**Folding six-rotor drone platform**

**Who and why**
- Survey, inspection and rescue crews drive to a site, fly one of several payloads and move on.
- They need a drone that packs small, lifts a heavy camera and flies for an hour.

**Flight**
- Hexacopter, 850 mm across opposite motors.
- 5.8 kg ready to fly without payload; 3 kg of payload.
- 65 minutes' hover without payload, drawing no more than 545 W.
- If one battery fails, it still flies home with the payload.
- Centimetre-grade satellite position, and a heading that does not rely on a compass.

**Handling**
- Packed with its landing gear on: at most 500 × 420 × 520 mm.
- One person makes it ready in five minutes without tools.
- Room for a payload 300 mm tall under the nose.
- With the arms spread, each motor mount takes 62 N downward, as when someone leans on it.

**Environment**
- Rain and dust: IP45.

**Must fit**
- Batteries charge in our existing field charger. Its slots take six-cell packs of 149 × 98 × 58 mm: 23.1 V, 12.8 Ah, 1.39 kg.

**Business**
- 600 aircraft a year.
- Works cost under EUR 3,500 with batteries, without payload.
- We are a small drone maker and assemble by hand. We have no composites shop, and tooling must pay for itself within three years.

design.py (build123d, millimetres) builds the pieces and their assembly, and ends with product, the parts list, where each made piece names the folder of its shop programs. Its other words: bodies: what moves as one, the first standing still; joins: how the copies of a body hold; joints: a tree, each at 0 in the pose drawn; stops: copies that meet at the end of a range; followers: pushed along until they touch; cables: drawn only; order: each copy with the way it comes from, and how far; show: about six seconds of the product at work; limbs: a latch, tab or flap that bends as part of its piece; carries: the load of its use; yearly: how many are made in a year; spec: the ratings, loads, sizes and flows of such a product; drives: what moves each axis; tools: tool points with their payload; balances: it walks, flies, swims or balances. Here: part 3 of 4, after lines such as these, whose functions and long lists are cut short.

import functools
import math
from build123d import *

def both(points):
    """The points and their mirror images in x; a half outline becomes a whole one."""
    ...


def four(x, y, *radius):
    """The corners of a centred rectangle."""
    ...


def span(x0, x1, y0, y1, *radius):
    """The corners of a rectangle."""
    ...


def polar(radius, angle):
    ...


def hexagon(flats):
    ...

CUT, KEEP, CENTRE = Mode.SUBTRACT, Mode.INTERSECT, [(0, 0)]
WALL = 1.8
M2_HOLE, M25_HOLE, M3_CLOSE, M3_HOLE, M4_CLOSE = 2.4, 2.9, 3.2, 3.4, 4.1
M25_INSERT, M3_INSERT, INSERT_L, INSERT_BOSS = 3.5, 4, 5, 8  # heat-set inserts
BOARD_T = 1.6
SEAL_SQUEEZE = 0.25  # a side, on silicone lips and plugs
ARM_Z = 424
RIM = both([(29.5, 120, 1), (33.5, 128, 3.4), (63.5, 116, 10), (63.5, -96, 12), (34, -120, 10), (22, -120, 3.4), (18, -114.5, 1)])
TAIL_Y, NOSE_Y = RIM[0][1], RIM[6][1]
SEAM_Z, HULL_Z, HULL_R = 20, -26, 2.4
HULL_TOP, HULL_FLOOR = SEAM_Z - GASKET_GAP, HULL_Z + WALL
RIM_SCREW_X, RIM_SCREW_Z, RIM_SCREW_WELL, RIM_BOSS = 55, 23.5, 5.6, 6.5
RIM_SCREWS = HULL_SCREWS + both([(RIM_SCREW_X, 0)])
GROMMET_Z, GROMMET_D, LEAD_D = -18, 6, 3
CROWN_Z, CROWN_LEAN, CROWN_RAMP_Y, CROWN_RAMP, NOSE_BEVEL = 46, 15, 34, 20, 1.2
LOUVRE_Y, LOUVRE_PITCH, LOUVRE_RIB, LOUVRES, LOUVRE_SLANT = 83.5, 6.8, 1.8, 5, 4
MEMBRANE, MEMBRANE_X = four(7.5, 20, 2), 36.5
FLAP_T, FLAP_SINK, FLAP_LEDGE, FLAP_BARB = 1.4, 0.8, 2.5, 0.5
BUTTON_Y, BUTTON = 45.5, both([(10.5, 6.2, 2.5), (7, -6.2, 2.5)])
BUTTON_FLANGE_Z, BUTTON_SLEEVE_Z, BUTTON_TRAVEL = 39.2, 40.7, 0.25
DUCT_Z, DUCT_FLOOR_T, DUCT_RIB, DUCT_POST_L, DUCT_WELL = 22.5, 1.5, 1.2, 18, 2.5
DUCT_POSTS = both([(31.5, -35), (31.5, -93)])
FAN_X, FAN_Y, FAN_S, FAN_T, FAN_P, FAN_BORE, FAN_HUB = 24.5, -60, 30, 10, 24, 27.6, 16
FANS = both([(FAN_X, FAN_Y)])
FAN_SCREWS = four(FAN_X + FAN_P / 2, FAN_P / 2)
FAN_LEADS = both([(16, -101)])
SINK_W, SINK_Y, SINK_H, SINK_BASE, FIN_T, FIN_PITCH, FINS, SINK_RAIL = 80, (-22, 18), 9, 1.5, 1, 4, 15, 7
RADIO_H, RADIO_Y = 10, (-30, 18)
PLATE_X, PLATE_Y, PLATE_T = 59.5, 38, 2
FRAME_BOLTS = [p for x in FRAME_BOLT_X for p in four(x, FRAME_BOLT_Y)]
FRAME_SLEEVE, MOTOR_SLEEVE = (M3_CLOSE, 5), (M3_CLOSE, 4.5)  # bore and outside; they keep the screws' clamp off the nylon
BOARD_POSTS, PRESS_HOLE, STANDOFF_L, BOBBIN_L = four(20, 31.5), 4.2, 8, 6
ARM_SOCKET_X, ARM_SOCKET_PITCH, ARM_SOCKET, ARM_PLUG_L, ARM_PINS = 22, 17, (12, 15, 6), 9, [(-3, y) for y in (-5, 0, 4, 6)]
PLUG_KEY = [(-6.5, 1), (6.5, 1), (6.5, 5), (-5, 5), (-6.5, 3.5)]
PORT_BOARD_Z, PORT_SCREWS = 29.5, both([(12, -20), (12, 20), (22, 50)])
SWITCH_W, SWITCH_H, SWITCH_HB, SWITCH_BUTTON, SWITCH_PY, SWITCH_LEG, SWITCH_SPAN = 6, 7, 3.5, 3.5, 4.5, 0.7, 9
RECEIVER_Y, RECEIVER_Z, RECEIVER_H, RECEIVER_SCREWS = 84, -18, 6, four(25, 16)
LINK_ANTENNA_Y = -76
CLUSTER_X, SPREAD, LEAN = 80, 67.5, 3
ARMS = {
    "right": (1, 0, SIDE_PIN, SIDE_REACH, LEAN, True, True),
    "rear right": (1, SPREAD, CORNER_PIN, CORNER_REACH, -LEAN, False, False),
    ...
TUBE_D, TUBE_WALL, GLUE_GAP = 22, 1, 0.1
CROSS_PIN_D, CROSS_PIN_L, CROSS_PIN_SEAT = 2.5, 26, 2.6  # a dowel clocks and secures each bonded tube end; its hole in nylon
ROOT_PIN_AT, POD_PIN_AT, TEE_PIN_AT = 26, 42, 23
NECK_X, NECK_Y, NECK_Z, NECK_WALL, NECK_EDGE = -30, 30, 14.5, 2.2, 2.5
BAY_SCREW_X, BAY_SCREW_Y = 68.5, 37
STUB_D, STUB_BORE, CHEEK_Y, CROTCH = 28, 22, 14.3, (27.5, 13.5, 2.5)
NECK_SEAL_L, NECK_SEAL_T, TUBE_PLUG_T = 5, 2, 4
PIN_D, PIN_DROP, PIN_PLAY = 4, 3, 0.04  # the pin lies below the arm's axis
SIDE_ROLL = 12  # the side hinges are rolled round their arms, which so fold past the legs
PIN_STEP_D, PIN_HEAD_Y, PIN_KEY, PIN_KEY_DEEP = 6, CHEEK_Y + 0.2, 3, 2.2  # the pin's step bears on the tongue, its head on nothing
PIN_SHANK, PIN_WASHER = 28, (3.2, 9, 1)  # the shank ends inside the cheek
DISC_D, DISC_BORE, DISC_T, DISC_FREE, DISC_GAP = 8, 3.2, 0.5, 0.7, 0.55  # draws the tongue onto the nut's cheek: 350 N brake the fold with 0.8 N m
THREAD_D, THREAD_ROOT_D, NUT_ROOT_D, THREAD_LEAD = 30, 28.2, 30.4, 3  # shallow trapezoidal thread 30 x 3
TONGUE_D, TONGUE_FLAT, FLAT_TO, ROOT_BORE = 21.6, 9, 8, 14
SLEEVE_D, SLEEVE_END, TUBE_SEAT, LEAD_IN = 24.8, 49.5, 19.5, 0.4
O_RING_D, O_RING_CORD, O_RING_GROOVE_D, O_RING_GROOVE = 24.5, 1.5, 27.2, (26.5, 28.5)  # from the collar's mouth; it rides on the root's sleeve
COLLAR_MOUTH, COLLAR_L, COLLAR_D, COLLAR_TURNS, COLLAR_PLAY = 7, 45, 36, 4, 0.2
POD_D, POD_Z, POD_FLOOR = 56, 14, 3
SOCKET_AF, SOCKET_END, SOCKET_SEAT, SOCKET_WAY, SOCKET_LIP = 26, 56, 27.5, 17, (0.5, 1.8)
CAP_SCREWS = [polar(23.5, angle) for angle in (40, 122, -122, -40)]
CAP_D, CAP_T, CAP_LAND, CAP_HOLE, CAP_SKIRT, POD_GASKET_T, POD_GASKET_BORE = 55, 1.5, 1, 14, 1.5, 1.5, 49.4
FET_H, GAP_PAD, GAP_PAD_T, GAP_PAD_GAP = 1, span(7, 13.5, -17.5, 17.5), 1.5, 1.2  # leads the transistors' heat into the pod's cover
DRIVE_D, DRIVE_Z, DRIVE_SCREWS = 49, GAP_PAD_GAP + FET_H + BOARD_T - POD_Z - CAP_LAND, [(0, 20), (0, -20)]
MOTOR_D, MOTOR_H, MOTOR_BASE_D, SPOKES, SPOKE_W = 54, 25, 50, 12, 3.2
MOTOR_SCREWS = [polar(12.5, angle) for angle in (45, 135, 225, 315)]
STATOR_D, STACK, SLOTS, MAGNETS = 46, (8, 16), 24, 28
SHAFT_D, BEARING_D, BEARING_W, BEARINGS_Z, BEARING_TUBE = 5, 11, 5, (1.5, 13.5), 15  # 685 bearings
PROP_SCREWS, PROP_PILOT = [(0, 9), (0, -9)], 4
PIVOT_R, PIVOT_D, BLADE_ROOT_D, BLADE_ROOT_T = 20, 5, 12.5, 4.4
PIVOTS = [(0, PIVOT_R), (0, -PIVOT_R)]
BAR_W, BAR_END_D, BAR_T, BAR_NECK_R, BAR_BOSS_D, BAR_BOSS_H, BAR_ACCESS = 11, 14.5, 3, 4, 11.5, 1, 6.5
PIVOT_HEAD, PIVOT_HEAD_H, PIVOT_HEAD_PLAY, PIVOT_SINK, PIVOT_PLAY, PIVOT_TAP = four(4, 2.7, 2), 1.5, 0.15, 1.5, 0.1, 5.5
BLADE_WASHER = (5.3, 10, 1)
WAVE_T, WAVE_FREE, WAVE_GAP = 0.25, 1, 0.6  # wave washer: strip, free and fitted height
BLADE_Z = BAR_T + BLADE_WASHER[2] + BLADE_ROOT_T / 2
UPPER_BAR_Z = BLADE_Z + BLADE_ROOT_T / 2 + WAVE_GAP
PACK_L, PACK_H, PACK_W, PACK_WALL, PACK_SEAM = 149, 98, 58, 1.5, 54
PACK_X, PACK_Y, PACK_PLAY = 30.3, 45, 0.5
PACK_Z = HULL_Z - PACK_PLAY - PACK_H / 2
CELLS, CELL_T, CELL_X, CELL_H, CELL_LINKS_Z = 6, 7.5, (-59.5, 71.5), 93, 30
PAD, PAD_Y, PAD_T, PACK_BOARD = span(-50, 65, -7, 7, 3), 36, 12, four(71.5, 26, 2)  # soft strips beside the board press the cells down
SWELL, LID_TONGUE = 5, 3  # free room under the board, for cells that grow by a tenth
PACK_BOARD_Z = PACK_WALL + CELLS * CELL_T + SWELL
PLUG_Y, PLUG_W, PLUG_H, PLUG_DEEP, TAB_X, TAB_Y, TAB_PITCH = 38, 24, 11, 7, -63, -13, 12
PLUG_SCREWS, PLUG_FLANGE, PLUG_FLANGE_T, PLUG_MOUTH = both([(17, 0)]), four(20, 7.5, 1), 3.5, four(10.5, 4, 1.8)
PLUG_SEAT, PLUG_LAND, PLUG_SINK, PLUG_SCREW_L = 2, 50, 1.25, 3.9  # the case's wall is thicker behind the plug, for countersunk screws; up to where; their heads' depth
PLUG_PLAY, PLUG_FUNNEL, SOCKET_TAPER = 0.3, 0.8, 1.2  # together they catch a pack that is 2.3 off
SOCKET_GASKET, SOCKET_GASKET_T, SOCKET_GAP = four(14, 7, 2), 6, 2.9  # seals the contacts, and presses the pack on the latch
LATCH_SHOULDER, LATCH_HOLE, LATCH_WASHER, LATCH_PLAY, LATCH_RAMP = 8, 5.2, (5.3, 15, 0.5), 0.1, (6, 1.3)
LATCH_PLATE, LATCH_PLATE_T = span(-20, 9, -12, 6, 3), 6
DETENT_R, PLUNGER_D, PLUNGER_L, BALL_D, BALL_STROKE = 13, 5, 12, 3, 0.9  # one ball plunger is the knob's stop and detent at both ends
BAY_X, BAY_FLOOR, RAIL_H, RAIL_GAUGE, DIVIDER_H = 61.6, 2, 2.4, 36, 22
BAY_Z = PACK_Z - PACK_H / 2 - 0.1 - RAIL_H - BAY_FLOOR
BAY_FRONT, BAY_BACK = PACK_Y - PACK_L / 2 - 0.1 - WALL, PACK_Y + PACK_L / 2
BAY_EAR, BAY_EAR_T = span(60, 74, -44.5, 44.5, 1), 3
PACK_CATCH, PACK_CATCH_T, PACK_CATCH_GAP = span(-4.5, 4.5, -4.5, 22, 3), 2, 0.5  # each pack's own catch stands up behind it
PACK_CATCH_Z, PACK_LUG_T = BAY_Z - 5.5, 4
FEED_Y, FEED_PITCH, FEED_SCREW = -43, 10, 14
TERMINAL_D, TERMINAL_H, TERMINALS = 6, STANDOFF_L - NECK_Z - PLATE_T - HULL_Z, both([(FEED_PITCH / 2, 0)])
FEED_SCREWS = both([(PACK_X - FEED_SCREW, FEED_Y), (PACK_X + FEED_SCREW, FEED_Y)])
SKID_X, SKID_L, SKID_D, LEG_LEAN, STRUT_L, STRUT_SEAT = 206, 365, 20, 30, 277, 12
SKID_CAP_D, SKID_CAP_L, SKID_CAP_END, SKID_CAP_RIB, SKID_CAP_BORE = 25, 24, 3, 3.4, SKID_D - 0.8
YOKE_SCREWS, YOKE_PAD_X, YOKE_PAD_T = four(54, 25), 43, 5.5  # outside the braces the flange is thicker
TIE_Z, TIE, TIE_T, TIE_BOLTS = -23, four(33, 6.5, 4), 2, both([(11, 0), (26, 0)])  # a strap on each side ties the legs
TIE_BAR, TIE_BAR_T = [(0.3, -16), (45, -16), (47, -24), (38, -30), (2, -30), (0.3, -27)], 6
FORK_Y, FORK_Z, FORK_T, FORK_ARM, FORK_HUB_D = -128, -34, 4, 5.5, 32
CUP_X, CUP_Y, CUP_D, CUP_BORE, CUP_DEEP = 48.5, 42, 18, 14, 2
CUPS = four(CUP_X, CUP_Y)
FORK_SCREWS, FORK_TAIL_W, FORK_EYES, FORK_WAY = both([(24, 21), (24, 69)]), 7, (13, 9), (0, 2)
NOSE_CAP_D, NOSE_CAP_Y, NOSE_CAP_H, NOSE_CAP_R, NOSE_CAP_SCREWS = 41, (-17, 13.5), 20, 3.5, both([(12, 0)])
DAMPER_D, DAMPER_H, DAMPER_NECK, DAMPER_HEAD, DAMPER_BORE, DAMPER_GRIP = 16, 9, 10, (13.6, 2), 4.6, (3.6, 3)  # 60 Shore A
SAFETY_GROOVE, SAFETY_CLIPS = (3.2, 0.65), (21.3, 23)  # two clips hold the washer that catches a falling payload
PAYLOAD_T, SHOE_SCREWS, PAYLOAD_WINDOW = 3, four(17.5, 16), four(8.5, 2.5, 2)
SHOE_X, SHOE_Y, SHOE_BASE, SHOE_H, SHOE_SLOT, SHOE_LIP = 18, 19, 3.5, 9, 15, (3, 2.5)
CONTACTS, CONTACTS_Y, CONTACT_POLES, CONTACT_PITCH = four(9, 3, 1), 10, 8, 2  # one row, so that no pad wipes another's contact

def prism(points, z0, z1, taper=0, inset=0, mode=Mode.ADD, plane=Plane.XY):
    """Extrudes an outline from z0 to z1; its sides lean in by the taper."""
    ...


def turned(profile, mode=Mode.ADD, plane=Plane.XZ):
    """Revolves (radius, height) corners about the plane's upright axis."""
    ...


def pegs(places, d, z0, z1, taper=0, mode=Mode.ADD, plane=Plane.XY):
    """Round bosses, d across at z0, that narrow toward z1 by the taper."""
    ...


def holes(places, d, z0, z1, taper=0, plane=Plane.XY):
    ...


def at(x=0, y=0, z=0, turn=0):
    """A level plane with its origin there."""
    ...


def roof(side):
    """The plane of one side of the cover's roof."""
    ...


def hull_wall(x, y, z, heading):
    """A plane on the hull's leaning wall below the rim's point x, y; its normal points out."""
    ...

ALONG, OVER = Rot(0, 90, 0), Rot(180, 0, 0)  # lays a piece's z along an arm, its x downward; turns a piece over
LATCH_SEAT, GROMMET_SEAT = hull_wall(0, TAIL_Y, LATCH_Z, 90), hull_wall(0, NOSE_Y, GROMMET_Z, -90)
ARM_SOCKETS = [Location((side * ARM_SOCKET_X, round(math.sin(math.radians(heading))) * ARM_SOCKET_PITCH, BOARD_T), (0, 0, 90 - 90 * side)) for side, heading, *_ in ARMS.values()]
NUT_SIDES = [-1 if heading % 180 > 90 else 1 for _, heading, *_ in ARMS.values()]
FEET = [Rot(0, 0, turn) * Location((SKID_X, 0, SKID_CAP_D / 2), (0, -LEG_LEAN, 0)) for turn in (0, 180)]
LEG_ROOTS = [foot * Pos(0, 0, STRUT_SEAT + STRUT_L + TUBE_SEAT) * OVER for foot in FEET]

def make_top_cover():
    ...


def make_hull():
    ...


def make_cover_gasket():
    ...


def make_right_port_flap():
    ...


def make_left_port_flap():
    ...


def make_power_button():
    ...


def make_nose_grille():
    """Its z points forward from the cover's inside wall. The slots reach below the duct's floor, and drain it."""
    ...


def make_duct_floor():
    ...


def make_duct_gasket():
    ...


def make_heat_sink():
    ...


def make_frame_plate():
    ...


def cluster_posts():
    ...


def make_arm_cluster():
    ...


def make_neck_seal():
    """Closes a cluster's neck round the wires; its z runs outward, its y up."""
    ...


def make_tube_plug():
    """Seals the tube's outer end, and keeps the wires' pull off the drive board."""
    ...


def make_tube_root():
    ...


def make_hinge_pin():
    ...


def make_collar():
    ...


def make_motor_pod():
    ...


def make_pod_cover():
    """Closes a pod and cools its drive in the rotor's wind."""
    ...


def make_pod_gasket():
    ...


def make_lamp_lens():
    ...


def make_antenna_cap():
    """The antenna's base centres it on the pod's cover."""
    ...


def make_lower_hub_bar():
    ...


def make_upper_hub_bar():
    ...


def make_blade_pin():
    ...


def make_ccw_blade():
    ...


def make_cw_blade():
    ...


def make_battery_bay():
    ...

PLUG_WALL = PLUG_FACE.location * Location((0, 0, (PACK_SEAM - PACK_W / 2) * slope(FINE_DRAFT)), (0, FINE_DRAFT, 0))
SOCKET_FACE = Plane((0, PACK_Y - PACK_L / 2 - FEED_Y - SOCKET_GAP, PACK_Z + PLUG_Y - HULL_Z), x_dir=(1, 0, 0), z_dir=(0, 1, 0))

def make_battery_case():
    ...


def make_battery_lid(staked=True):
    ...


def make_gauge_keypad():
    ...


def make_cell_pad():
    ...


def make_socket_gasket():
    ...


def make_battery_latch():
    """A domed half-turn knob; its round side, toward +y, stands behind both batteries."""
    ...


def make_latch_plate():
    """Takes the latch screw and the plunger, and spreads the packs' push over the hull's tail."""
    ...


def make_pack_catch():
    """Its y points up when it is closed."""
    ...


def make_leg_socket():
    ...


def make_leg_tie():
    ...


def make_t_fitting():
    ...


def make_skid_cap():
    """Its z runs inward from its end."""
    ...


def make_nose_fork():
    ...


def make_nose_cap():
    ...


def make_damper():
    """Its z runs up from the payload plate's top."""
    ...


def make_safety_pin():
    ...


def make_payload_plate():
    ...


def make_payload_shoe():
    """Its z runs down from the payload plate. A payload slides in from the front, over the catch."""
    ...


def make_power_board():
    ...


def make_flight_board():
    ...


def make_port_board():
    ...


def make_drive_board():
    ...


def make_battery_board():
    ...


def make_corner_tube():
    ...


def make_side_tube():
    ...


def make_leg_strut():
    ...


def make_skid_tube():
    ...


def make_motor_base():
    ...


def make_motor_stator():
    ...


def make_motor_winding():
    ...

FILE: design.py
def make_motor_bell():
    radius, top, under = MOTOR_D / 2, MOTOR_H - 3, BEARINGS_Z[1] + BEARING_W
    with BuildPart() as bell:
        turned([(0, 0.3), (SHAFT_D / 2, 0.3), (SHAFT_D / 2, under), (3.3, under), (3.3, under + 0.5), (radius - 1.5, under + 0.5), (radius - 1.5, 5),
                (radius, 5), (radius, top - 1.2), (radius - 1.2, top), (0, top)])
        with BuildSketch(at(z=top)):
            Circle(radius - 2.8)
            Circle(8.5, mode=CUT)
            with PolarLocations(radius / 2, SPOKES):
                Rectangle(radius, SPOKE_W, mode=CUT)
        extrude(amount=under + 0.5 - top, mode=CUT)
        prism(four(BAR_W / 2, PROP_SCREWS[0][1] + 4, 4), under + 0.5, MOTOR_H)  # the propeller's seat
        pegs(CENTRE, PROP_PILOT - 0.04, MOTOR_H, MOTOR_H + 2.5)
        holes(PROP_SCREWS, 3, under, MOTOR_H)
        turned(span(2, SHAFT_D, BEARINGS_Z[0] - 0.75, BEARINGS_Z[0]), CUT)
    return bell.part


def make_motor_magnets():
    with BuildPart() as magnets:
        with BuildSketch(at(z=STACK[0] - 0.5)):
            Circle(MOTOR_D / 2 - 1.5)
            Circle(STATOR_D / 2 + 0.4, mode=CUT)
            with PolarLocations(STATOR_D / 2 + 0.6, MAGNETS):
                Rectangle(3, 1, mode=CUT)
        extrude(amount=STACK[1] - STACK[0] + 1)
    return magnets.part


def ring(bore, d, thick):
    with BuildPart() as washer:
        turned(span(bore / 2, d / 2, 0, thick))
    return washer.part

def make_bearing_outer_ring():
    return ring(7.1, BEARING_D, BEARING_W)


def make_bearing_inner_ring():
    return ring(SHAFT_D, 6.9, BEARING_W)


def make_shaft_clip():
    return ring(4, 6.8, 0.7)


def make_fan_frame():
    with BuildPart() as frame:
        prism(four(FAN_S / 2, FAN_S / 2, 2.5), 0, FAN_T)
        holes(CENTRE, FAN_BORE, 0, FAN_T)
        with BuildSketch():
            Circle(FAN_HUB / 2)
            with PolarLocations(FAN_BORE / 4 + 0.5, 3, -90):
                Rectangle(FAN_BORE / 2, 3)
        extrude(amount=1.8)
        pegs(CENTRE, 3, 0, FAN_T - 2)
        holes(four(FAN_P / 2, FAN_P / 2), 3.2, 0, FAN_T)
    return frame.part


def make_fan_rotor():
    with BuildPart() as vane:
        prism([(-3.4, 2.6), (-2.4, 2.6), (3.4, FAN_T - 1), (2.4, FAN_T - 1)], FAN_HUB / 2 - 1.2, FAN_BORE / 2 - 0.9, plane=Plane.YZ)
    with BuildPart() as rotor:
        pegs(CENTRE, FAN_HUB, 2.2, FAN_T - 0.5)
        holes(CENTRE, 3.06, 2.2, FAN_T - 1.95)
        with PolarLocations(0, 7):
            add(vane.part)
    return rotor.part


def make_radio_module():
    with BuildPart() as radio:
        prism(span(-SINK_W / 2, SINK_W / 2, *RADIO_Y, 3), 0, -RADIO_H)
        holes(FAN_SCREWS, 3, 0, -7)
    return radio.part


def make_rtk_receiver():
    x, y = RECEIVER_SCREWS[0]
    with BuildPart() as receiver:
        prism(four(x + 4, y + 4, 2), 0, BOARD_T)
        prism(four(x - 4, y, 1), BOARD_T, RECEIVER_H)
        holes(RECEIVER_SCREWS, M2_HOLE, 0, BOARD_T)
    return receiver.part


def make_gnss_antenna():
    with BuildPart() as antenna:
        turned([(0, 0), (18.7, 0), (18.7, 1), (11, 1), (11, 42, 2), (0, 42)])
        pegs(CENTRE, CAP_HOLE - GLUE_GAP, 0, -CAP_T)
    return antenna.part


def make_gap_pad():
    with BuildPart() as pad:
        prism(GAP_PAD, 0, -GAP_PAD_T)
    return pad.part


def make_link_antenna():
    with BuildPart() as antenna:
        prism(four(6, 17, 1), 0, 0.8)
    return antenna.part


def make_vent_membrane():
    with BuildPart() as membrane:
        prism(MEMBRANE, 0, -0.3)
    return membrane.part


def make_cell_stack():
    with BuildPart() as cells:
        for k in range(CELLS):
            prism(span(-CELL_H / 2, CELL_H / 2, k * CELL_T, (k + 1) * CELL_T, 2), *CELL_X, plane=Plane.YZ)
        prism(span(TAB_X - 3, CELL_X[0], TAB_Y - TAB_PITCH, TAB_Y + TAB_PITCH), CELL_T / 2, CELL_LINKS_Z)  # the tabs' links
    return cells.part


def make_battery_plug():
    with BuildPart() as plug:
        prism(four(PLUG_W / 2, PLUG_H / 2, 1), 0, PLUG_DEEP + 2)
        prism(PLUG_FLANGE, PLUG_SEAT, PLUG_SEAT + PLUG_FLANGE_T)
        prism(PLUG_MOUTH, 0, PLUG_DEEP, mode=CUT)
        prism(PLUG_MOUTH, PLUG_FUNNEL, 0, -45, mode=CUT)
        holes(PLUG_SCREWS, 2.5, PLUG_SEAT, PLUG_SEAT + PLUG_FLANGE_T)
    return plug.part


def make_battery_socket():
    """Its two terminals rise through the hull; the power board is screwed onto them."""
    _, face, low = SOCKET_FACE.origin
    with BuildPart() as socket:
        prism(span(-FEED_SCREW - 3.5, FEED_SCREW + 3.5, -5, face, 2), 0, low - PLUG_FLANGE[0][1])
        prism(four(FEED_PITCH - 1, 3.5, 3), 0, TERMINAL_H - 2, inset=0.1)
        pegs(TERMINALS, TERMINAL_D, 0, TERMINAL_H)
        prism(PLUG_MOUTH, 0, SOCKET_GAP + PLUG_DEEP - PLUG_PLAY, inset=PLUG_PLAY, plane=SOCKET_FACE)
        chamfer(socket.edges().group_by(Axis.Y)[-1], SOCKET_TAPER)
        holes(both([(FEED_SCREW, 0)]), 3, 0, -9)
        holes(TERMINALS, 3, TERMINAL_H, TERMINAL_H - 6)
    return socket.part


def make_arm_socket():
    length, width, height = ARM_SOCKET
    with BuildPart() as socket:
        prism(four(length / 2, width / 2), 0, height)
        prism(PLUG_KEY, -1, length / 2, mode=CUT, plane=Plane.YZ)
    return socket.part


def make_arm_plug():
    length, width, height = ARM_SOCKET
    with BuildPart() as plug:
        prism(span(length / 2, length / 2 + ARM_PLUG_L, -width / 2, width / 2), 0.3, height)
        prism(PLUG_KEY, -1, length / 2, plane=Plane.YZ)
    return plug.part


def make_payload_contacts():
    with BuildPart() as contacts:
        prism(CONTACTS, 0, 1.5, inset=-1.5)
        prism(CONTACTS, 0, SHOE_BASE)
        for k in range(CONTACT_POLES):  # leaves, ramped both ways
            x = (k - (CONTACT_POLES - 1) / 2) * CONTACT_PITCH
            prism([(-2.6, SHOE_BASE), (2.6, SHOE_BASE), (0.5, SHOE_BASE + 1.1, 1)], x - 0.5, x + 0.5, plane=Plane.YZ)
    return contacts.part


def make_switch_body():
    side = SWITCH_W / 2
    leg = [(side - 0.3, 1), (side - 0.3, 1.3), (side + 0.7, 1.3), (side + 0.7, 0.3), (SWITCH_SPAN / 2, 0.3), (SWITCH_SPAN / 2, 0), (side + 0.4, 0), (side + 0.4, 1)]
    with BuildPart() as body:
        with Locations((0, 0, (SWITCH_HB - 0.4) / 2)):
            Box(SWITCH_W, SWITCH_W, SWITCH_HB - 0.4)
        with Locations((0, 0, SWITCH_HB - 0.2)):
            Box(SWITCH_W - 0.3, SWITCH_W - 0.3, 0.4)  # the steel cover
        with Locations(*[(s * 0.38 * SWITCH_W, t * 0.38 * SWITCH_W, SWITCH_HB + 0.1) for s in (-1, 1) for t in (-1, 1)]):
            Cylinder(0.07 * SWITCH_W, 0.2)  # the pegs that rivet it on
        with Locations((0, 0, SWITCH_HB)):
            Cylinder(SWITCH_BUTTON / 2 + 0.1, 2.6, mode=Mode.SUBTRACT)
        for y in (-SWITCH_PY / 2, SWITCH_PY / 2):
            with BuildSketch(Plane.XZ.offset(y)):
                with BuildLine():
                    Polyline(*leg, close=True)
                make_face()
                mirror(about=Plane.YZ)
            extrude(amount=SWITCH_LEG / 2, both=True)
    return body.part


def make_switch_plunger():
    with BuildPart() as button:
        with Locations((0, 0, SWITCH_HB - 0.8)):
            Cylinder(SWITCH_BUTTON / 2, SWITCH_H - SWITCH_HB + 0.8, align=(Align.CENTER, Align.CENTER, Align.MIN))
        chamfer(button.faces().sort_by(Axis.Z)[-1].edges(), 0.15)
    return button.part


def make_rubber_bobbin():
    with BuildPart() as bobbin:
        pegs(CENTRE, 6.5, 0, BOBBIN_L)
        pegs(CENTRE, 3, 0, -4)
        holes(CENTRE, 3, BOBBIN_L, 1.5)
    return bobbin.part


def make_duct_post():
    with BuildPart() as post:
        prism([polar(2.3, angle) for angle in range(0, 360, 60)], 0, DUCT_POST_L)
        pegs(CENTRE, 2, 0, -4)
        holes(CENTRE, 2, DUCT_POST_L, DUCT_POST_L - 7)
    return post.part


def make_grommet():
    half = DUCT_FLOOR_T / 2
    with BuildPart() as grommet:
        turned(span(LEAD_D / 2 - SEAL_SQUEEZE, GROMMET_D / 2 + 1.5, -half - 1.5, half + 1.5))
        turned(span(GROMMET_D / 2 + 0.2, GROMMET_D, 0.1 - half, half - 0.1), CUT)
    return grommet.part


def make_arm_grommet():
    with BuildPart() as grommet:
        turned([(5, -5), (ROOT_BORE / 2 - 0.5, -5), (ROOT_BORE / 2 + SEAL_SQUEEZE, -4), (ROOT_BORE / 2 + SEAL_SQUEEZE, 0), (9, 0), (9, 1.5), (5, 1.5)])
    return grommet.part


def make_o_ring():
    with BuildPart() as seal:
        Torus((O_RING_D + O_RING_CORD) / 2, O_RING_CORD / 2)
    return seal.part


# Fasteners

def screw(d, length, head, key, point=0.12):
    """head: its (radius, height) corners; key: across the flats of its socket."""
    top = head[-1][1]
    with BuildPart() as part:
        turned([(0, -length), (d / 2 - min(point, 0.4) * d, -length), (d / 2, point * d - length), (d / 2, 0), (head[0][0], 0), *head, (0, top)])
        prism(hexagon(key), top, top - min(top / 2, key), mode=CUT)
    return part.part


def cap_screw(d, length):
    radius, key = {2: (1.9, 1.5), 2.5: (2.25, 2), 3: (2.75, 2.5), 4: (3.5, 3)}[d]
    return screw(d, length, [(radius, 0.9 * d), (radius - 0.08 * d, d)], key)


def button_screw(length):
    return screw(3, length, [(2.85, 0.25), (2.6, 0.66), (2, 1.25), (1.3, 1.65)], 2)


def make_tapping_screw(length=6.5):
    return screw(2.2, length, [(2.1, 1.06), (1.4, 1.83)], 1.4, 0.8)


def make_latch_screw():
    return screw(4, LATCH_PLATE_T, [(PIVOT_D / 2, LATCH_SHOULDER), (4.5, LATCH_SHOULDER), (4.5, LATCH_SHOULDER + 2.5)], 2.5)


def make_plug_screw():
    """Countersunk; z = 0 is the foot of its head."""
    return screw(2.5, PLUG_SCREW_L, [(1.3, 0.05), (2.35, 1.1)], 1.5)


def nut(d, flats, high, collar=0):
    with BuildPart() as part:
        prism(hexagon(flats), 0, high)
        if collar:
            pegs(CENTRE, flats - 0.4, high, high + collar, 14)
        holes(CENTRE, d, 0, high + collar)
    return part.part


def insert(d):
    with BuildPart() as part:
        turned(span(d / 2, d / 2 + 0.5, -INSERT_L, 0))
    return part.part


def make_clinch_nut():
    with BuildPart() as part:
        turned([(1.5, -0.9), (PRESS_HOLE / 2, -0.9), (PRESS_HOLE / 2, 0), (3.15, 0), (3.15, 1.5), (1.5, 1.5)])
    return part.part


def make_wave_washer():
    """Bowed to its free height, about z = 0."""
    bore, d, _ = BLADE_WASHER
    rise = WAVE_FREE - WAVE_T
    bend = (d * d / 4 + rise * rise) / (2 * rise)
    with BuildPart() as washer:
        with BuildSketch(Plane.XZ):
            with Locations((0, WAVE_FREE / 2 - WAVE_T - bend)):
                Circle(bend + WAVE_T)
                Circle(bend, mode=CUT)
        extrude(amount=d, both=True)
        turned(span(bore / 2, d / 2, -WAVE_FREE, WAVE_FREE), KEEP)
    return washer.part


def make_hinge_spring_washer():
    """A disc spring at its free height, about z = 0."""
    rise, lands = DISC_FREE - DISC_T, (DISC_BORE / 2, DISC_BORE / 2 + 0.2, DISC_D / 2 - 0.2, DISC_D / 2)
    under = [(r, rise * (n < 2) - DISC_FREE / 2) for n, r in enumerate(lands)]
    with BuildPart() as spring:
        turned(under + [(r, z + DISC_T) for r, z in reversed(under)])
    return spring.part


def make_cross_pin():
    with BuildPart() as pin:
        pegs(CENTRE, CROSS_PIN_D, 0, CROSS_PIN_L)
        chamfer(pin.edges().filter_by(GeomType.CIRCLE), CROSS_PIN_D / 10)
    return pin.part


def make_plunger_body():
    with BuildPart() as body:
        pegs(CENTRE, PLUNGER_D, 0, -PLUNGER_L)
        chamfer(body.edges().filter_by(GeomType.CIRCLE), LEAD_IN)
        holes(CENTRE, BALL_D - 0.08, 0, -0.18)  # rolled in, keeps the ball
        holes(CENTRE, BALL_D + 0.1, -0.18, -0.6 * PLUNGER_L)
        prism(four(PLUNGER_D, 0.4), -PLUNGER_L, 0.9 - PLUNGER_L, mode=CUT)
    return body.part


def make_plunger_ball():
    with BuildPart() as ball:
        with Locations((0, 0, BALL_STROKE - BALL_D / 2)):
            Sphere(BALL_D / 2)
    return ball.part


def make_safety_clip():
    with BuildPart() as clip:
        turned(span(SAFETY_GROOVE[0] / 2, 3.5, 0, 0.6))
        prism(span(0, 4, -1.35, 1.35), 0, 0.6, mode=CUT)
    return clip.part


# Where things stand

def spots(frame, places, z=0, turn=Location()):
    return [frame * Pos(x, y, z) * turn for x, y in places]


BODY = Pos(0, 0, ARM_Z)
SIDES = [BODY, BODY * Rot(0, 0, 180)]
HINGES = [Location((side * CLUSTER_X, 0, ARM_Z), (0, 0, heading)) * Pos(pin, 0, 0) * Rot(SIDE_ROLL * inverted, 0, 0) for side, heading, pin, _, _, inverted, _ in ARMS.values()]
PINS = [hinge * Pos(0, 0, -PIN_DROP) * Rot(-90 * hand, 0, 0) for hinge, hand in zip(HINGES, NUT_SIDES)]
PODS = [hinge * Pos(reach - pin, 0, 0) * Rot(lean + (180 - SIDE_ROLL) * inverted, 0, 0) for hinge, (_, _, pin, reach, lean, inverted, _) in zip(HINGES, ARMS.values())]
INVERTED, ANTICLOCKWISE = ([arm[k] for arm in ARMS.values()] for k in (5, 6))
SIDE_ARMS, CORNER_ARMS = ([k for k, inverted in enumerate(INVERTED) if inverted == wanted] for wanted in (True, False))
ROOTS = [hinge * ALONG for hinge in HINGES] + LEG_ROOTS
ARM_TUBES = [root * Location((0, 0, TUBE_SEAT), (0, 0, -90 * (lean < 0))) for root, (_, _, _, _, lean, *_) in zip(ROOTS, ARMS.values())]
CROSS_PINS = [place * Location((0, CROSS_PIN_L / 2, 0), (90, 0, 0))
              for frames, station in ((ROOTS, Pos(0, 0, ROOT_PIN_AT)), (PODS, Pos(-POD_PIN_AT, 0, 0)), (FEET, Pos(0, 0, TEE_PIN_AT))) for place in (frame * station for frame in frames)]
MOTORS = [pod * Pos(0, 0, POD_Z) for pod in PODS]
DRIVES = [pod * Pos(0, 0, DRIVE_Z) * OVER for pod in PODS]
CAPS = [pod * Pos(0, 0, -POD_Z) * OVER for pod in PODS]
COVERS = [cap * Pos(0, 0, CAP_LAND) for cap in CAPS]
HUBS = [motor * Pos(0, 0, MOTOR_H) for motor in MOTORS]
BLADE_PINS = [place for hub in HUBS for place in spots(hub, PIVOTS)]
BLADES = [pin * Pos(0, 0, BLADE_Z) * Rot(0, 0, 90 - 180 * (k % 2)) * Rot(180 * INVERTED[k // 2], 0, 0) for k, pin in enumerate(BLADE_PINS)]
CCW_BLADES, CW_BLADES = ([k for k in range(len(BLADES)) if ANTICLOCKWISE[k // 2] == wanted] for wanted in (True, False))
LOWER_PLATE, UPPER_PLATE = BODY * Pos(0, 0, -NECK_Z - PLATE_T), BODY * Pos(0, 0, NECK_Z)
POWER, FLIGHT, PORTS = LOWER_PLATE * Pos(0, 0, STANDOFF_L), UPPER_PLATE * Pos(0, 0, PLATE_T + BOBBIN_L), BODY * Pos(0, 0, PORT_BOARD_Z)
RECEIVER, COOLER, SWITCH = BODY * Pos(0, RECEIVER_Y, RECEIVER_Z), BODY * Pos(0, FAN_Y, DUCT_Z), PORTS * Pos(0, BUTTON_Y, BOARD_T)
RADIO = COOLER * Pos(0, 0, -DUCT_FLOOR_T)
LINK_ANTENNAS = [BODY * hull_wall(side * RIM[2][0], LINK_ANTENNA_Y, -2, 90 - 90 * side).location * Pos(0, 0, -WALL) * OVER for side in (1, -1)]
PACKS = [BODY * Plane((x - PACK_W / 2, PACK_Y, PACK_Z), x_dir=(0, 1, 0), z_dir=(1, 0, 0)).location for x in (PACK_X, -PACK_X)]
FEEDS = spots(BODY, both([(PACK_X, FEED_Y)]), HULL_Z)
PACK_CATCHES = [BODY * Plane((x, BAY_BACK + PACK_CATCH_GAP, PACK_CATCH_Z), x_dir=(-1, 0, 0), z_dir=(0, 1, 0)).location for x in (PACK_X, -PACK_X)]
LATCH, FORK = BODY * LATCH_SEAT.location, BODY * Pos(0, FORK_Y, FORK_Z)
CARRIER = FORK * Pos(0, 0, -DAMPER_H - PAYLOAD_T)
SHOE = CARRIER * Rot(0, 180, 0)
SAFETY_PINS = spots(FORK, CUPS, FORK_T - CUP_DEEP + DAMPER_HEAD[1], OVER)
LATCH_SCREW = LATCH * Pos(0, 0, -WALL)
PLUNGER = LATCH_SCREW * Pos(-DETENT_R, 0, PLUNGER_L - LATCH_PLATE_T)
GROMMETS = [BODY * GROMMET_SEAT.offset(-WALL / 2).location, FORK * Pos(*FORK_WAY, (FORK_T - CUP_DEEP) / 2), *spots(BODY, FAN_LEADS, DUCT_Z - DUCT_FLOOR_T / 2)]
TUBE_ENDS = [pod * Plane.YZ.offset(-SOCKET_SEAT).location for pod in PODS]
TIES = [BODY * Location((0, 0, BAY_Z + TIE_Z), (turn, 0, 0)) * Pos(0, 0, TIE_BAR_T / 2) for turn in (90, -90)]
BAY_SCREWS = four(BAY_SCREW_X, BAY_SCREW_Y)

if __name__ == "__main__":
    frame_plate, arm_cluster, tube_root, hinge_pin, collar, o_ring = make_frame_plate(), make_arm_cluster(), make_tube_root(), make_hinge_pin(), make_collar(), make_o_ring()
    leg_socket, leg_tie, tie_bolt, tie_nut, grommet, arm_grommet = make_leg_socket(), make_leg_tie(), cap_screw(4, 16), nut(4, 7, 3.2, 1.8), make_grommet(), make_arm_grommet()
    neck_seal, tube_plug, cross_pin, pod_cover, gap_pad = make_neck_seal(), make_tube_plug(), make_cross_pin(), make_pod_cover(), make_gap_pad()
    frame_sleeve, motor_sleeve, socket_gasket = ring(*FRAME_SLEEVE, 2 * NECK_Z), ring(*MOTOR_SLEEVE, POD_FLOOR), make_socket_gasket()
    plug_screw, terminal_screw, yoke_screw, pack_catch = make_plug_screw(), button_screw(6), button_screw(12), make_pack_catch()
    pin_washer, post_nut, long_tapping_screw = ring(*PIN_WASHER), nut(2, 4, 1.6), make_tapping_screw(9.5)
    corner_tube, side_tube, leg_strut, skid_tube, t_fitting, skid_cap = make_corner_tube(), make_side_tube(), make_leg_strut(), make_skid_tube(), make_t_fitting(), make_skid_cap()
    motor_pod, pod_gasket, lamp_lens, antenna_cap, gnss_antenna, drive_board = make_motor_pod(), make_pod_gasket(), make_lamp_lens(), make_antenna_cap(), make_gnss_antenna(), make_drive_board()
    motor_base, motor_stator, motor_winding, motor_bell, motor_magnets = make_motor_base(), make_motor_stator(), make_motor_winding(), make_motor_bell(), make_motor_magnets()
    outer_ring, inner_ring, shaft_clip = make_bearing_outer_ring(), make_bearing_inner_ring(), make_shaft_clip()
    lower_hub_bar, upper_hub_bar, blade_pin, ccw_blade, cw_blade = make_lower_hub_bar(), make_upper_hub_bar(), make_blade_pin(), make_ccw_blade(), make_cw_blade()
    battery_case, battery_lid, gauge_keypad, cell_pad, battery_board = make_battery_case(), make_battery_lid(), make_gauge_keypad(), make_cell_pad(), make_battery_board()
    cell_stack, battery_plug, battery_socket, arm_socket, arm_plug = make_cell_stack(), make_battery_plug(), make_battery_socket(), make_arm_socket(), make_arm_plug()
    fan_frame, fan_rotor, link_antenna, vent_membrane, rubber_bobbin, duct_post = make_fan_frame(), make_fan_rotor(), make_link_antenna(), make_vent_membrane(), make_rubber_bobbin(), make_duct_post()
    damper, safety_pin, safety_clip, safety_washer = make_damper(), make_safety_pin(), make_safety_clip(), ring(4.3, 12, 1)
    hinge_spring_washer, nylon_washer, wave_washer, standoff = make_hinge_spring_washer(), ring(*BLADE_WASHER), make_wave_washer(), ring(3, PRESS_HOLE, STANDOFF_L)
    lock_nut, clinch_nut, small_insert, large_insert = nut(3, 5.5, 2.4, 1.6), make_clinch_nut(), insert(2.5), insert(3)
    frame_bolt, fan_screw, rim_screw, shoe_screw, duct_screw = cap_screw(3, 40), button_screw(25), cap_screw(2.5, 8), cap_screw(2.5, 12), cap_screw(2, 8)
    hanger_screw, motor_screw, short_screw, long_screw, fork_screw, tapping_screw = cap_screw(3, 8), button_screw(8), button_screw(5), button_screw(8), button_screw(10), make_tapping_screw()
    assembly = Compound(children=[
        BODY * make_hull(),  # Hull-1
        BODY * make_top_cover(),  # Top cover-1
        BODY * Pos(0, 0, HULL_TOP) * make_cover_gasket(),  # Cover gasket-1
        BODY * roof(1).offset(-FLAP_SINK).location * make_right_port_flap(),  # Right port flap-1
        BODY * roof(-1).offset(-FLAP_SINK).location * make_left_port_flap(),  # Left port flap-1
        *[BODY * roof(side).location * Pos(side * MEMBRANE_X, LOUVRE_Y, -WALL) * vent_membrane for side in (1, -1)],  # Vent membrane
        BODY * Pos(0, BUTTON_Y, BUTTON_FLANGE_Z) * make_power_button(),  # Power button-1
        BODY * Location((0, NOSE_Y + WALL, SEAM_Z), (90, 0, 0)) * make_nose_grille(),  # Nose grille-1
        *[place * rim_screw for place in spots(BODY, RIM_SCREWS, RIM_SCREW_Z)],  # Rim screw
        *[place * small_insert for place in spots(BODY, RIM_SCREWS, SEAM_Z)],  # Rim insert
        BODY * Pos(0, 0, DUCT_Z - DUCT_FLOOR_T) * make_duct_floor(),  # Duct floor-1
        BODY * Pos(0, 0, DUCT_Z) * make_duct_gasket(),  # Duct gasket-1
        COOLER * make_heat_sink(),  # Heat sink-1
        RADIO * make_radio_module(),  # Radio module-1
        *[place * fan_frame for place in spots(BODY, FANS, DUCT_Z + SINK_H)],  # Fan frame
        *[place * fan_rotor for place in spots(BODY, FANS, DUCT_Z + SINK_H)],  # Fan rotor
        *[place * fan_screw for place in spots(COOLER, FAN_SCREWS, SINK_H + FAN_T)],  # Fan screw
        *[place * duct_post for place in spots(BODY, DUCT_POSTS, DUCT_Z)],  # Duct post
        *[place * post_nut for place in spots(BODY, DUCT_POSTS, DUCT_Z - DUCT_FLOOR_T, OVER)],  # Duct nut
        *[place * duct_screw for place in spots(BODY, DUCT_POSTS, CROWN_Z - DUCT_WELL)],  # Duct screw
        PORTS * make_port_board(),  # Port board-1
        SWITCH * make_switch_body(),  # Switch body-1
        SWITCH * make_switch_plunger(),  # Switch plunger-1
        *[place * tapping_screw for place in spots(PORTS, PORT_SCREWS, 0, OVER)],  # Port board screw
        *[place * frame_plate for place in (LOWER_PLATE, UPPER_PLATE)],  # Frame plate
        *[place * frame_bolt for place in spots(UPPER_PLATE, FRAME_BOLTS, PLATE_T)],  # Frame bolt
        *[place * large_insert for place in spots(LOWER_PLATE, FRAME_BOLTS)],  # Frame insert
        *[place * standoff for place in spots(LOWER_PLATE, BOARD_POSTS)],  # Standoff
        *[place * clinch_nut for place in spots(UPPER_PLATE, BOARD_POSTS, 0, OVER)],  # Clinch nut
        *[place * rubber_bobbin for place in spots(UPPER_PLATE, BOARD_POSTS, PLATE_T)],  # Rubber bobbin
        POWER * make_power_board(),  # Power board-1
        FLIGHT * make_flight_board(),  # Flight board-1
        *[place * short_screw for board in (POWER, FLIGHT) for place in spots(board, BOARD_POSTS, BOARD_T)],  # Board screw
        *[POWER * place * arm_socket for place in ARM_SOCKETS],  # Arm socket
        *[POWER * place * arm_plug for place in ARM_SOCKETS],  # Arm plug
        RECEIVER * make_rtk_receiver(),  # RTK receiver-1
        *[place * tapping_screw for place in spots(RECEIVER, RECEIVER_SCREWS, BOARD_T)],  # Receiver screw
        *[place * link_antenna for place in LINK_ANTENNAS],  # Link antenna
        *[side * Pos(CLUSTER_X, 0, 0) * arm_cluster for side in SIDES],  # Arm cluster
        *[place * frame_sleeve for side in SIDES for place in spots(side * Pos(CLUSTER_X, 0, 0), cluster_posts(), -NECK_Z)],  # Frame sleeve
        *[side * Plane.YZ.offset(CLUSTER_X + NECK_X).location * neck_seal for side in SIDES],  # Neck seal
        *[place * tube_root for place in ROOTS],  # Tube root
        *[place * Pos(0, 0, COLLAR_MOUTH + sum(O_RING_GROOVE) / 2) * o_ring for place in ROOTS],  # Collar seal
        *[place * Pos(0, 0, COLLAR_MOUTH) * collar for place in ROOTS],  # Collar
        *[place * Pos(0, 0, TUBE_SEAT) * arm_grommet for place in ROOTS[:len(ARMS)]],  # Arm grommet
        *[place * Pos(0, 0, -PIN_HEAD_Y) * hinge_pin for place in PINS],  # Hinge pin
        *[place * Pos(0, 0, CHEEK_Y) * pin_washer for place in PINS],  # Pin washer
        *[place * Pos(0, 0, CHEEK_Y + PIN_WASHER[2] + DISC_GAP) * lock_nut for place in PINS],  # Hinge nut
        *[place * hinge_spring_washer for place in [pin * Pos(0, 0, CHEEK_Y + PIN_WASHER[2] + DISC_GAP / 2) for pin in PINS] + [catch * Pos(0, 0, PACK_CATCH_T + DISC_GAP / 2) for catch in PACK_CATCHES]],  # Hinge spring washer
        *[ARM_TUBES[k] * corner_tube for k in CORNER_ARMS],  # Corner tube
        *[ARM_TUBES[k] * side_tube for k in SIDE_ARMS],  # Side tube
        *[place * cross_pin for place in CROSS_PINS],  # Cross pin
        *[place * tube_plug for place in TUBE_ENDS],  # Tube plug
        *[place * motor_pod for place in PODS],  # Motor pod
        *[place * motor_sleeve for motor in MOTORS for place in spots(motor, MOTOR_SCREWS, -POD_FLOOR)],  # Motor sleeve
        *[place * motor_base for place in MOTORS],  # Motor base
        *[place * motor_stator for place in MOTORS],  # Motor stator
        *[place * motor_winding for place in MOTORS],  # Motor winding
        *[place * motor_bell for place in MOTORS],  # Motor bell
        *[place * motor_magnets for place in MOTORS],  # Motor magnets
        *[place * Pos(0, 0, z) * outer_ring for place in MOTORS for z in BEARINGS_Z],  # Bearing outer ring
        *[place * Pos(0, 0, z) * inner_ring for place in MOTORS for z in BEARINGS_Z],  # Bearing inner ring
        *[place * Pos(0, 0, BEARINGS_Z[0]) * OVER * shaft_clip for place in MOTORS],  # Shaft clip
        *[place * motor_screw for motor in MOTORS for place in spots(motor, MOTOR_SCREWS, -POD_FLOOR, OVER)],  # Motor screw
        *[place * drive_board for place in DRIVES],  # Drive board
        *[place * tapping_screw for drive in DRIVES for place in spots(drive, DRIVE_SCREWS, BOARD_T)],  # Drive screw
        *[place * pod_gasket for place in CAPS],  # Pod gasket
        *[place * pod_cover for place in COVERS],  # Pod cover
        *[place * gap_pad for place in COVERS],  # Gap pad
        *[COVERS[k] * Pos(0, 0, CAP_T) * lamp_lens for k in CORNER_ARMS],  # Lamp lens
        *[COVERS[k] * Pos(0, 0, CAP_T) * antenna_cap for k in SIDE_ARMS],  # Antenna cap
        *[COVERS[k] * Pos(0, 0, CAP_T) * gnss_antenna for k in SIDE_ARMS],  # GNSS antenna
        *[place * long_tapping_screw for cover in COVERS for place in spots(cover, CAP_SCREWS, CAP_T)],  # Pod screw

        *[place * lower_hub_bar for place in HUBS],  # Lower hub bar
        *[place * Pos(0, 0, UPPER_BAR_Z) * upper_hub_bar for place in HUBS],  # Upper hub bar
        *[place * hanger_screw for hub in HUBS for place in spots(hub, PROP_SCREWS, BAR_T)],  # Hub screw
        *[place * Pos(0, 0, PIVOT_SINK) * blade_pin for place in BLADE_PINS],  # Blade pin
        *[place * OVER * short_screw for place in BLADE_PINS],  # Blade screw
        *[place * Pos(0, 0, BAR_T) * nylon_washer for place in BLADE_PINS],  # Blade washer
        *[place * Pos(0, 0, UPPER_BAR_Z - WAVE_GAP / 2) * wave_washer for place in BLADE_PINS],  # Wave washer
        *[BLADES[k] * ccw_blade for k in CCW_BLADES],  # CCW blade
        *[BLADES[k] * cw_blade for k in CW_BLADES],  # CW blade
        BODY * make_battery_bay(),  # Battery bay-1
        *[place * large_insert for place in spots(BODY, BAY_SCREWS, HULL_Z, OVER)],  # Bay insert
        *[place * hanger_screw for place in spots(BODY, BAY_SCREWS, HULL_Z - BAY_EAR_T, OVER)],  # Bay screw
        *[place * battery_socket for place in FEEDS],  # Battery socket
        *[place * long_screw for place in spots(BODY, FEED_SCREWS, HULL_FLOOR)],  # Socket screw
        *[place * SOCKET_FACE.location * socket_gasket for place in FEEDS],  # Socket gasket
        *[place * terminal_screw for feed in FEEDS for place in spots(feed, TERMINALS, TERMINAL_H + BOARD_T)],  # Terminal screw
        *[place * battery_case for place in PACKS],  # Battery case
        *[place * battery_lid for place in PACKS],  # Battery lid
        *[place * gauge_keypad for place in PACKS],  # Gauge keypad
        *[place * Pos(0, 0, PACK_WALL) * cell_stack for place in PACKS],  # Cell stack
        *[place * Pos(0, y, PACK_BOARD_Z - SWELL) * cell_pad for place in PACKS for y in (PAD_Y, -PAD_Y)],  # Cell pad
        *[place * Pos(0, 0, PACK_BOARD_Z) * battery_board for place in PACKS],  # Battery board
        *[place * PLUG_WALL * battery_plug for place in PACKS],  # Battery plug
        *[place * plug_screw for pack in PACKS for place in spots(pack * PLUG_WALL, PLUG_SCREWS, PLUG_SINK, OVER)],  # Plug screw
        LATCH * ring(*LATCH_WASHER),  # Latch washer-1
        LATCH * Pos(0, 0, LATCH_WASHER[2]) * make_battery_latch(),  # Battery latch-1
        PLUNGER * make_plunger_body(),  # Plunger body-1
        PLUNGER * make_plunger_ball(),  # Plunger ball-1
        LATCH_SCREW * make_latch_screw(),  # Latch screw-1
        LATCH_SCREW * Pos(0, 0, -LATCH_PLATE_T) * make_latch_plate(),  # Latch plate-1
        *[place * pack_catch for place in PACK_CATCHES],  # Pack catch
        *[place * Pos(0, 0, PACK_CATCH_T + DISC_GAP) * yoke_screw for place in PACK_CATCHES],  # Catch screw
        *[place * Pos(0, 0, 0.04 - PACK_CATCH_GAP - PACK_LUG_T) * OVER * lock_nut for place in PACK_CATCHES],  # Catch nut
        *[side * Pos(0, 0, BAY_Z) * leg_socket for side in SIDES],  # Leg socket
        *[place * leg_tie for place in TIES],  # Leg tie
        *[place * tie_bolt for place in spots(TIES[0], TIE_BOLTS, TIE_T)],  # Tie bolt
        *[place * tie_nut for place in spots(TIES[1], TIE_BOLTS, TIE_T)],  # Tie nut
        *[place * yoke_screw for place in spots(BODY, YOKE_SCREWS, BAY_Z + BAY_FLOOR)],  # Yoke screw
        *[place * lock_nut for place in spots(BODY, YOKE_SCREWS, BAY_Z - YOKE_PAD_T - 0.05, OVER)],  # Yoke nut
        *[place * Pos(0, 0, TUBE_SEAT) * leg_strut for place in LEG_ROOTS],  # Leg strut
        *[foot * t_fitting for foot in FEET],  # T fitting
        *[foot * Rot(90, 0, 0) * Pos(0, 0, SKID_CAP_END - SKID_L / 2) * skid_tube for foot in FEET],  # Skid tube
        *[foot * Rot(turn, 0, 0) * Pos(0, 0, -SKID_L / 2) * skid_cap for foot in FEET for turn in (90, -90)],  # Skid cap
        FORK * make_nose_fork(),  # Nose fork-1
        *[place * large_insert for place in spots(FORK, FORK_SCREWS, FORK_T, OVER)],  # Fork insert
        *[place * fork_screw for place in spots(FORK, FORK_SCREWS, 0, OVER)],  # Fork screw
        FORK * Pos(0, 0, FORK_T) * make_nose_cap(),  # Nose cap-1
        *[place * long_tapping_screw for place in spots(FORK, NOSE_CAP_SCREWS, 0, OVER)],  # Nose cap screw
        *[place * grommet for place in GROMMETS],  # Grommet
        *[place * damper for place in spots(CARRIER, CUPS, PAYLOAD_T)],  # Damper
        *[place * safety_pin for place in SAFETY_PINS],  # Safety pin
        *[place * Pos(0, 0, SAFETY_CLIPS[1]) * OVER * safety_washer for place in SAFETY_PINS],  # Safety washer
        *[place * Pos(0, 0, z) * safety_clip for z in SAFETY_CLIPS for place in SAFETY_PINS],  # Safety clip
        CARRIER * make_payload_plate(),  # Payload plate-1
        SHOE * make_payload_shoe(),  # Payload shoe-1
        SHOE * Pos(0, CONTACTS_Y, 0) * make_payload_contacts(),  # Payload contacts-1
        *[place * shoe_screw for place in spots(SHOE, SHOE_SCREWS, SHOE_H)],  # Shoe screw
    ])


# What moves, what holds, the wiring and the order of assembly

def some(piece, count, k=0):
    """The k-th set of so many copies of a piece."""
    return [f"{piece}-{k * count + n + 1}" for n in range(count)]


def each(k, *pieces):
    """The k-th copy of each of these pieces."""
    return [f"{piece}-{k + 1}" for piece in pieces]


def point(frame, x=0, y=0, z=0):
    return list((frame * Pos(x, y, z)).position)


def way(frame, x=0, y=0, z=0):
    return list((Vector(point(frame, x, y, z)) - frame.position).normalized())


def put(copies, frame=BODY, x=0, y=0, z=0, travel=60):
    return {"put": [copies] if isinstance(copies, str) else copies, "from": way(frame, x, y, z), "travel": travel}


def group(name, first, *steps):
    return {"group": name, "steps": [{"put": [first]}, *steps]}


def cable(d, colour, *stations):
    """A station is a body, a frame, and a point and a direction in that frame."""
    return {"d": d, "finish": f"{colour} rubber", "through": [[body, point(frame, *place), way(frame, *toward)] for body, frame, place, toward in stations]}


def made(folder, material, finish, **more):
    return {"folder": folder, "material": material, "finish": finish, **more}


def bought(name, material, finish, grams, **more):
    return {"bought": name, "material": material, "finish": finish, "grams": grams, **more}


def threads(d, pitch, places, z0, z1, male=False):
    return [{"male": male, "d": d, "pitch": pitch, "from": [x, y, z0], "to": [x, y, z1]} for x, y in places]


def screw_on(collar, root):
    """A collar comes down the whole tube."""
    return put(collar, root, z=1) | {"lead": THREAD_LEAD, "at": point(root), "path": [list(Vector(way(root, z=1)) * far) for far in (THREAD_LEAD * COLLAR_TURNS, LEG_OUT)]}


def carbon(d, length, work=", cross-drilled"):
    return bought(f"roll-wrapped carbon fibre tube {d} x {TUBE_WALL}, {length:g} long{work}", "carbon fibre", "#3a3a3c plastic", round(math.pi * (d - TUBE_WALL) * TUBE_WALL * length * 0.00155))


X, Y, FORE, UP, DOWN = (1, 0, 0), (0, 1, 0), (0, -1, 0), (0, 0, 1), (0, 0, -1)
UNSCREWED, LEG_OUT, LATCH_OPEN, CATCH_OPEN = 360 * COLLAR_TURNS, 300, 180, 90
NECK_SEAL_X, TUBE_PLUG_X = CLUSTER_X + NECK_X + NECK_SEAL_L, (-POD_PIN_AT - CROSS_PIN_D, -SOCKET_SEAT)
bodies, joins, joints, drives, cables, parked_blades = {"frame": []}, [], [], [], [], {}
arm_steps, leg_steps, pack_steps, propeller_steps = [], [], [], []
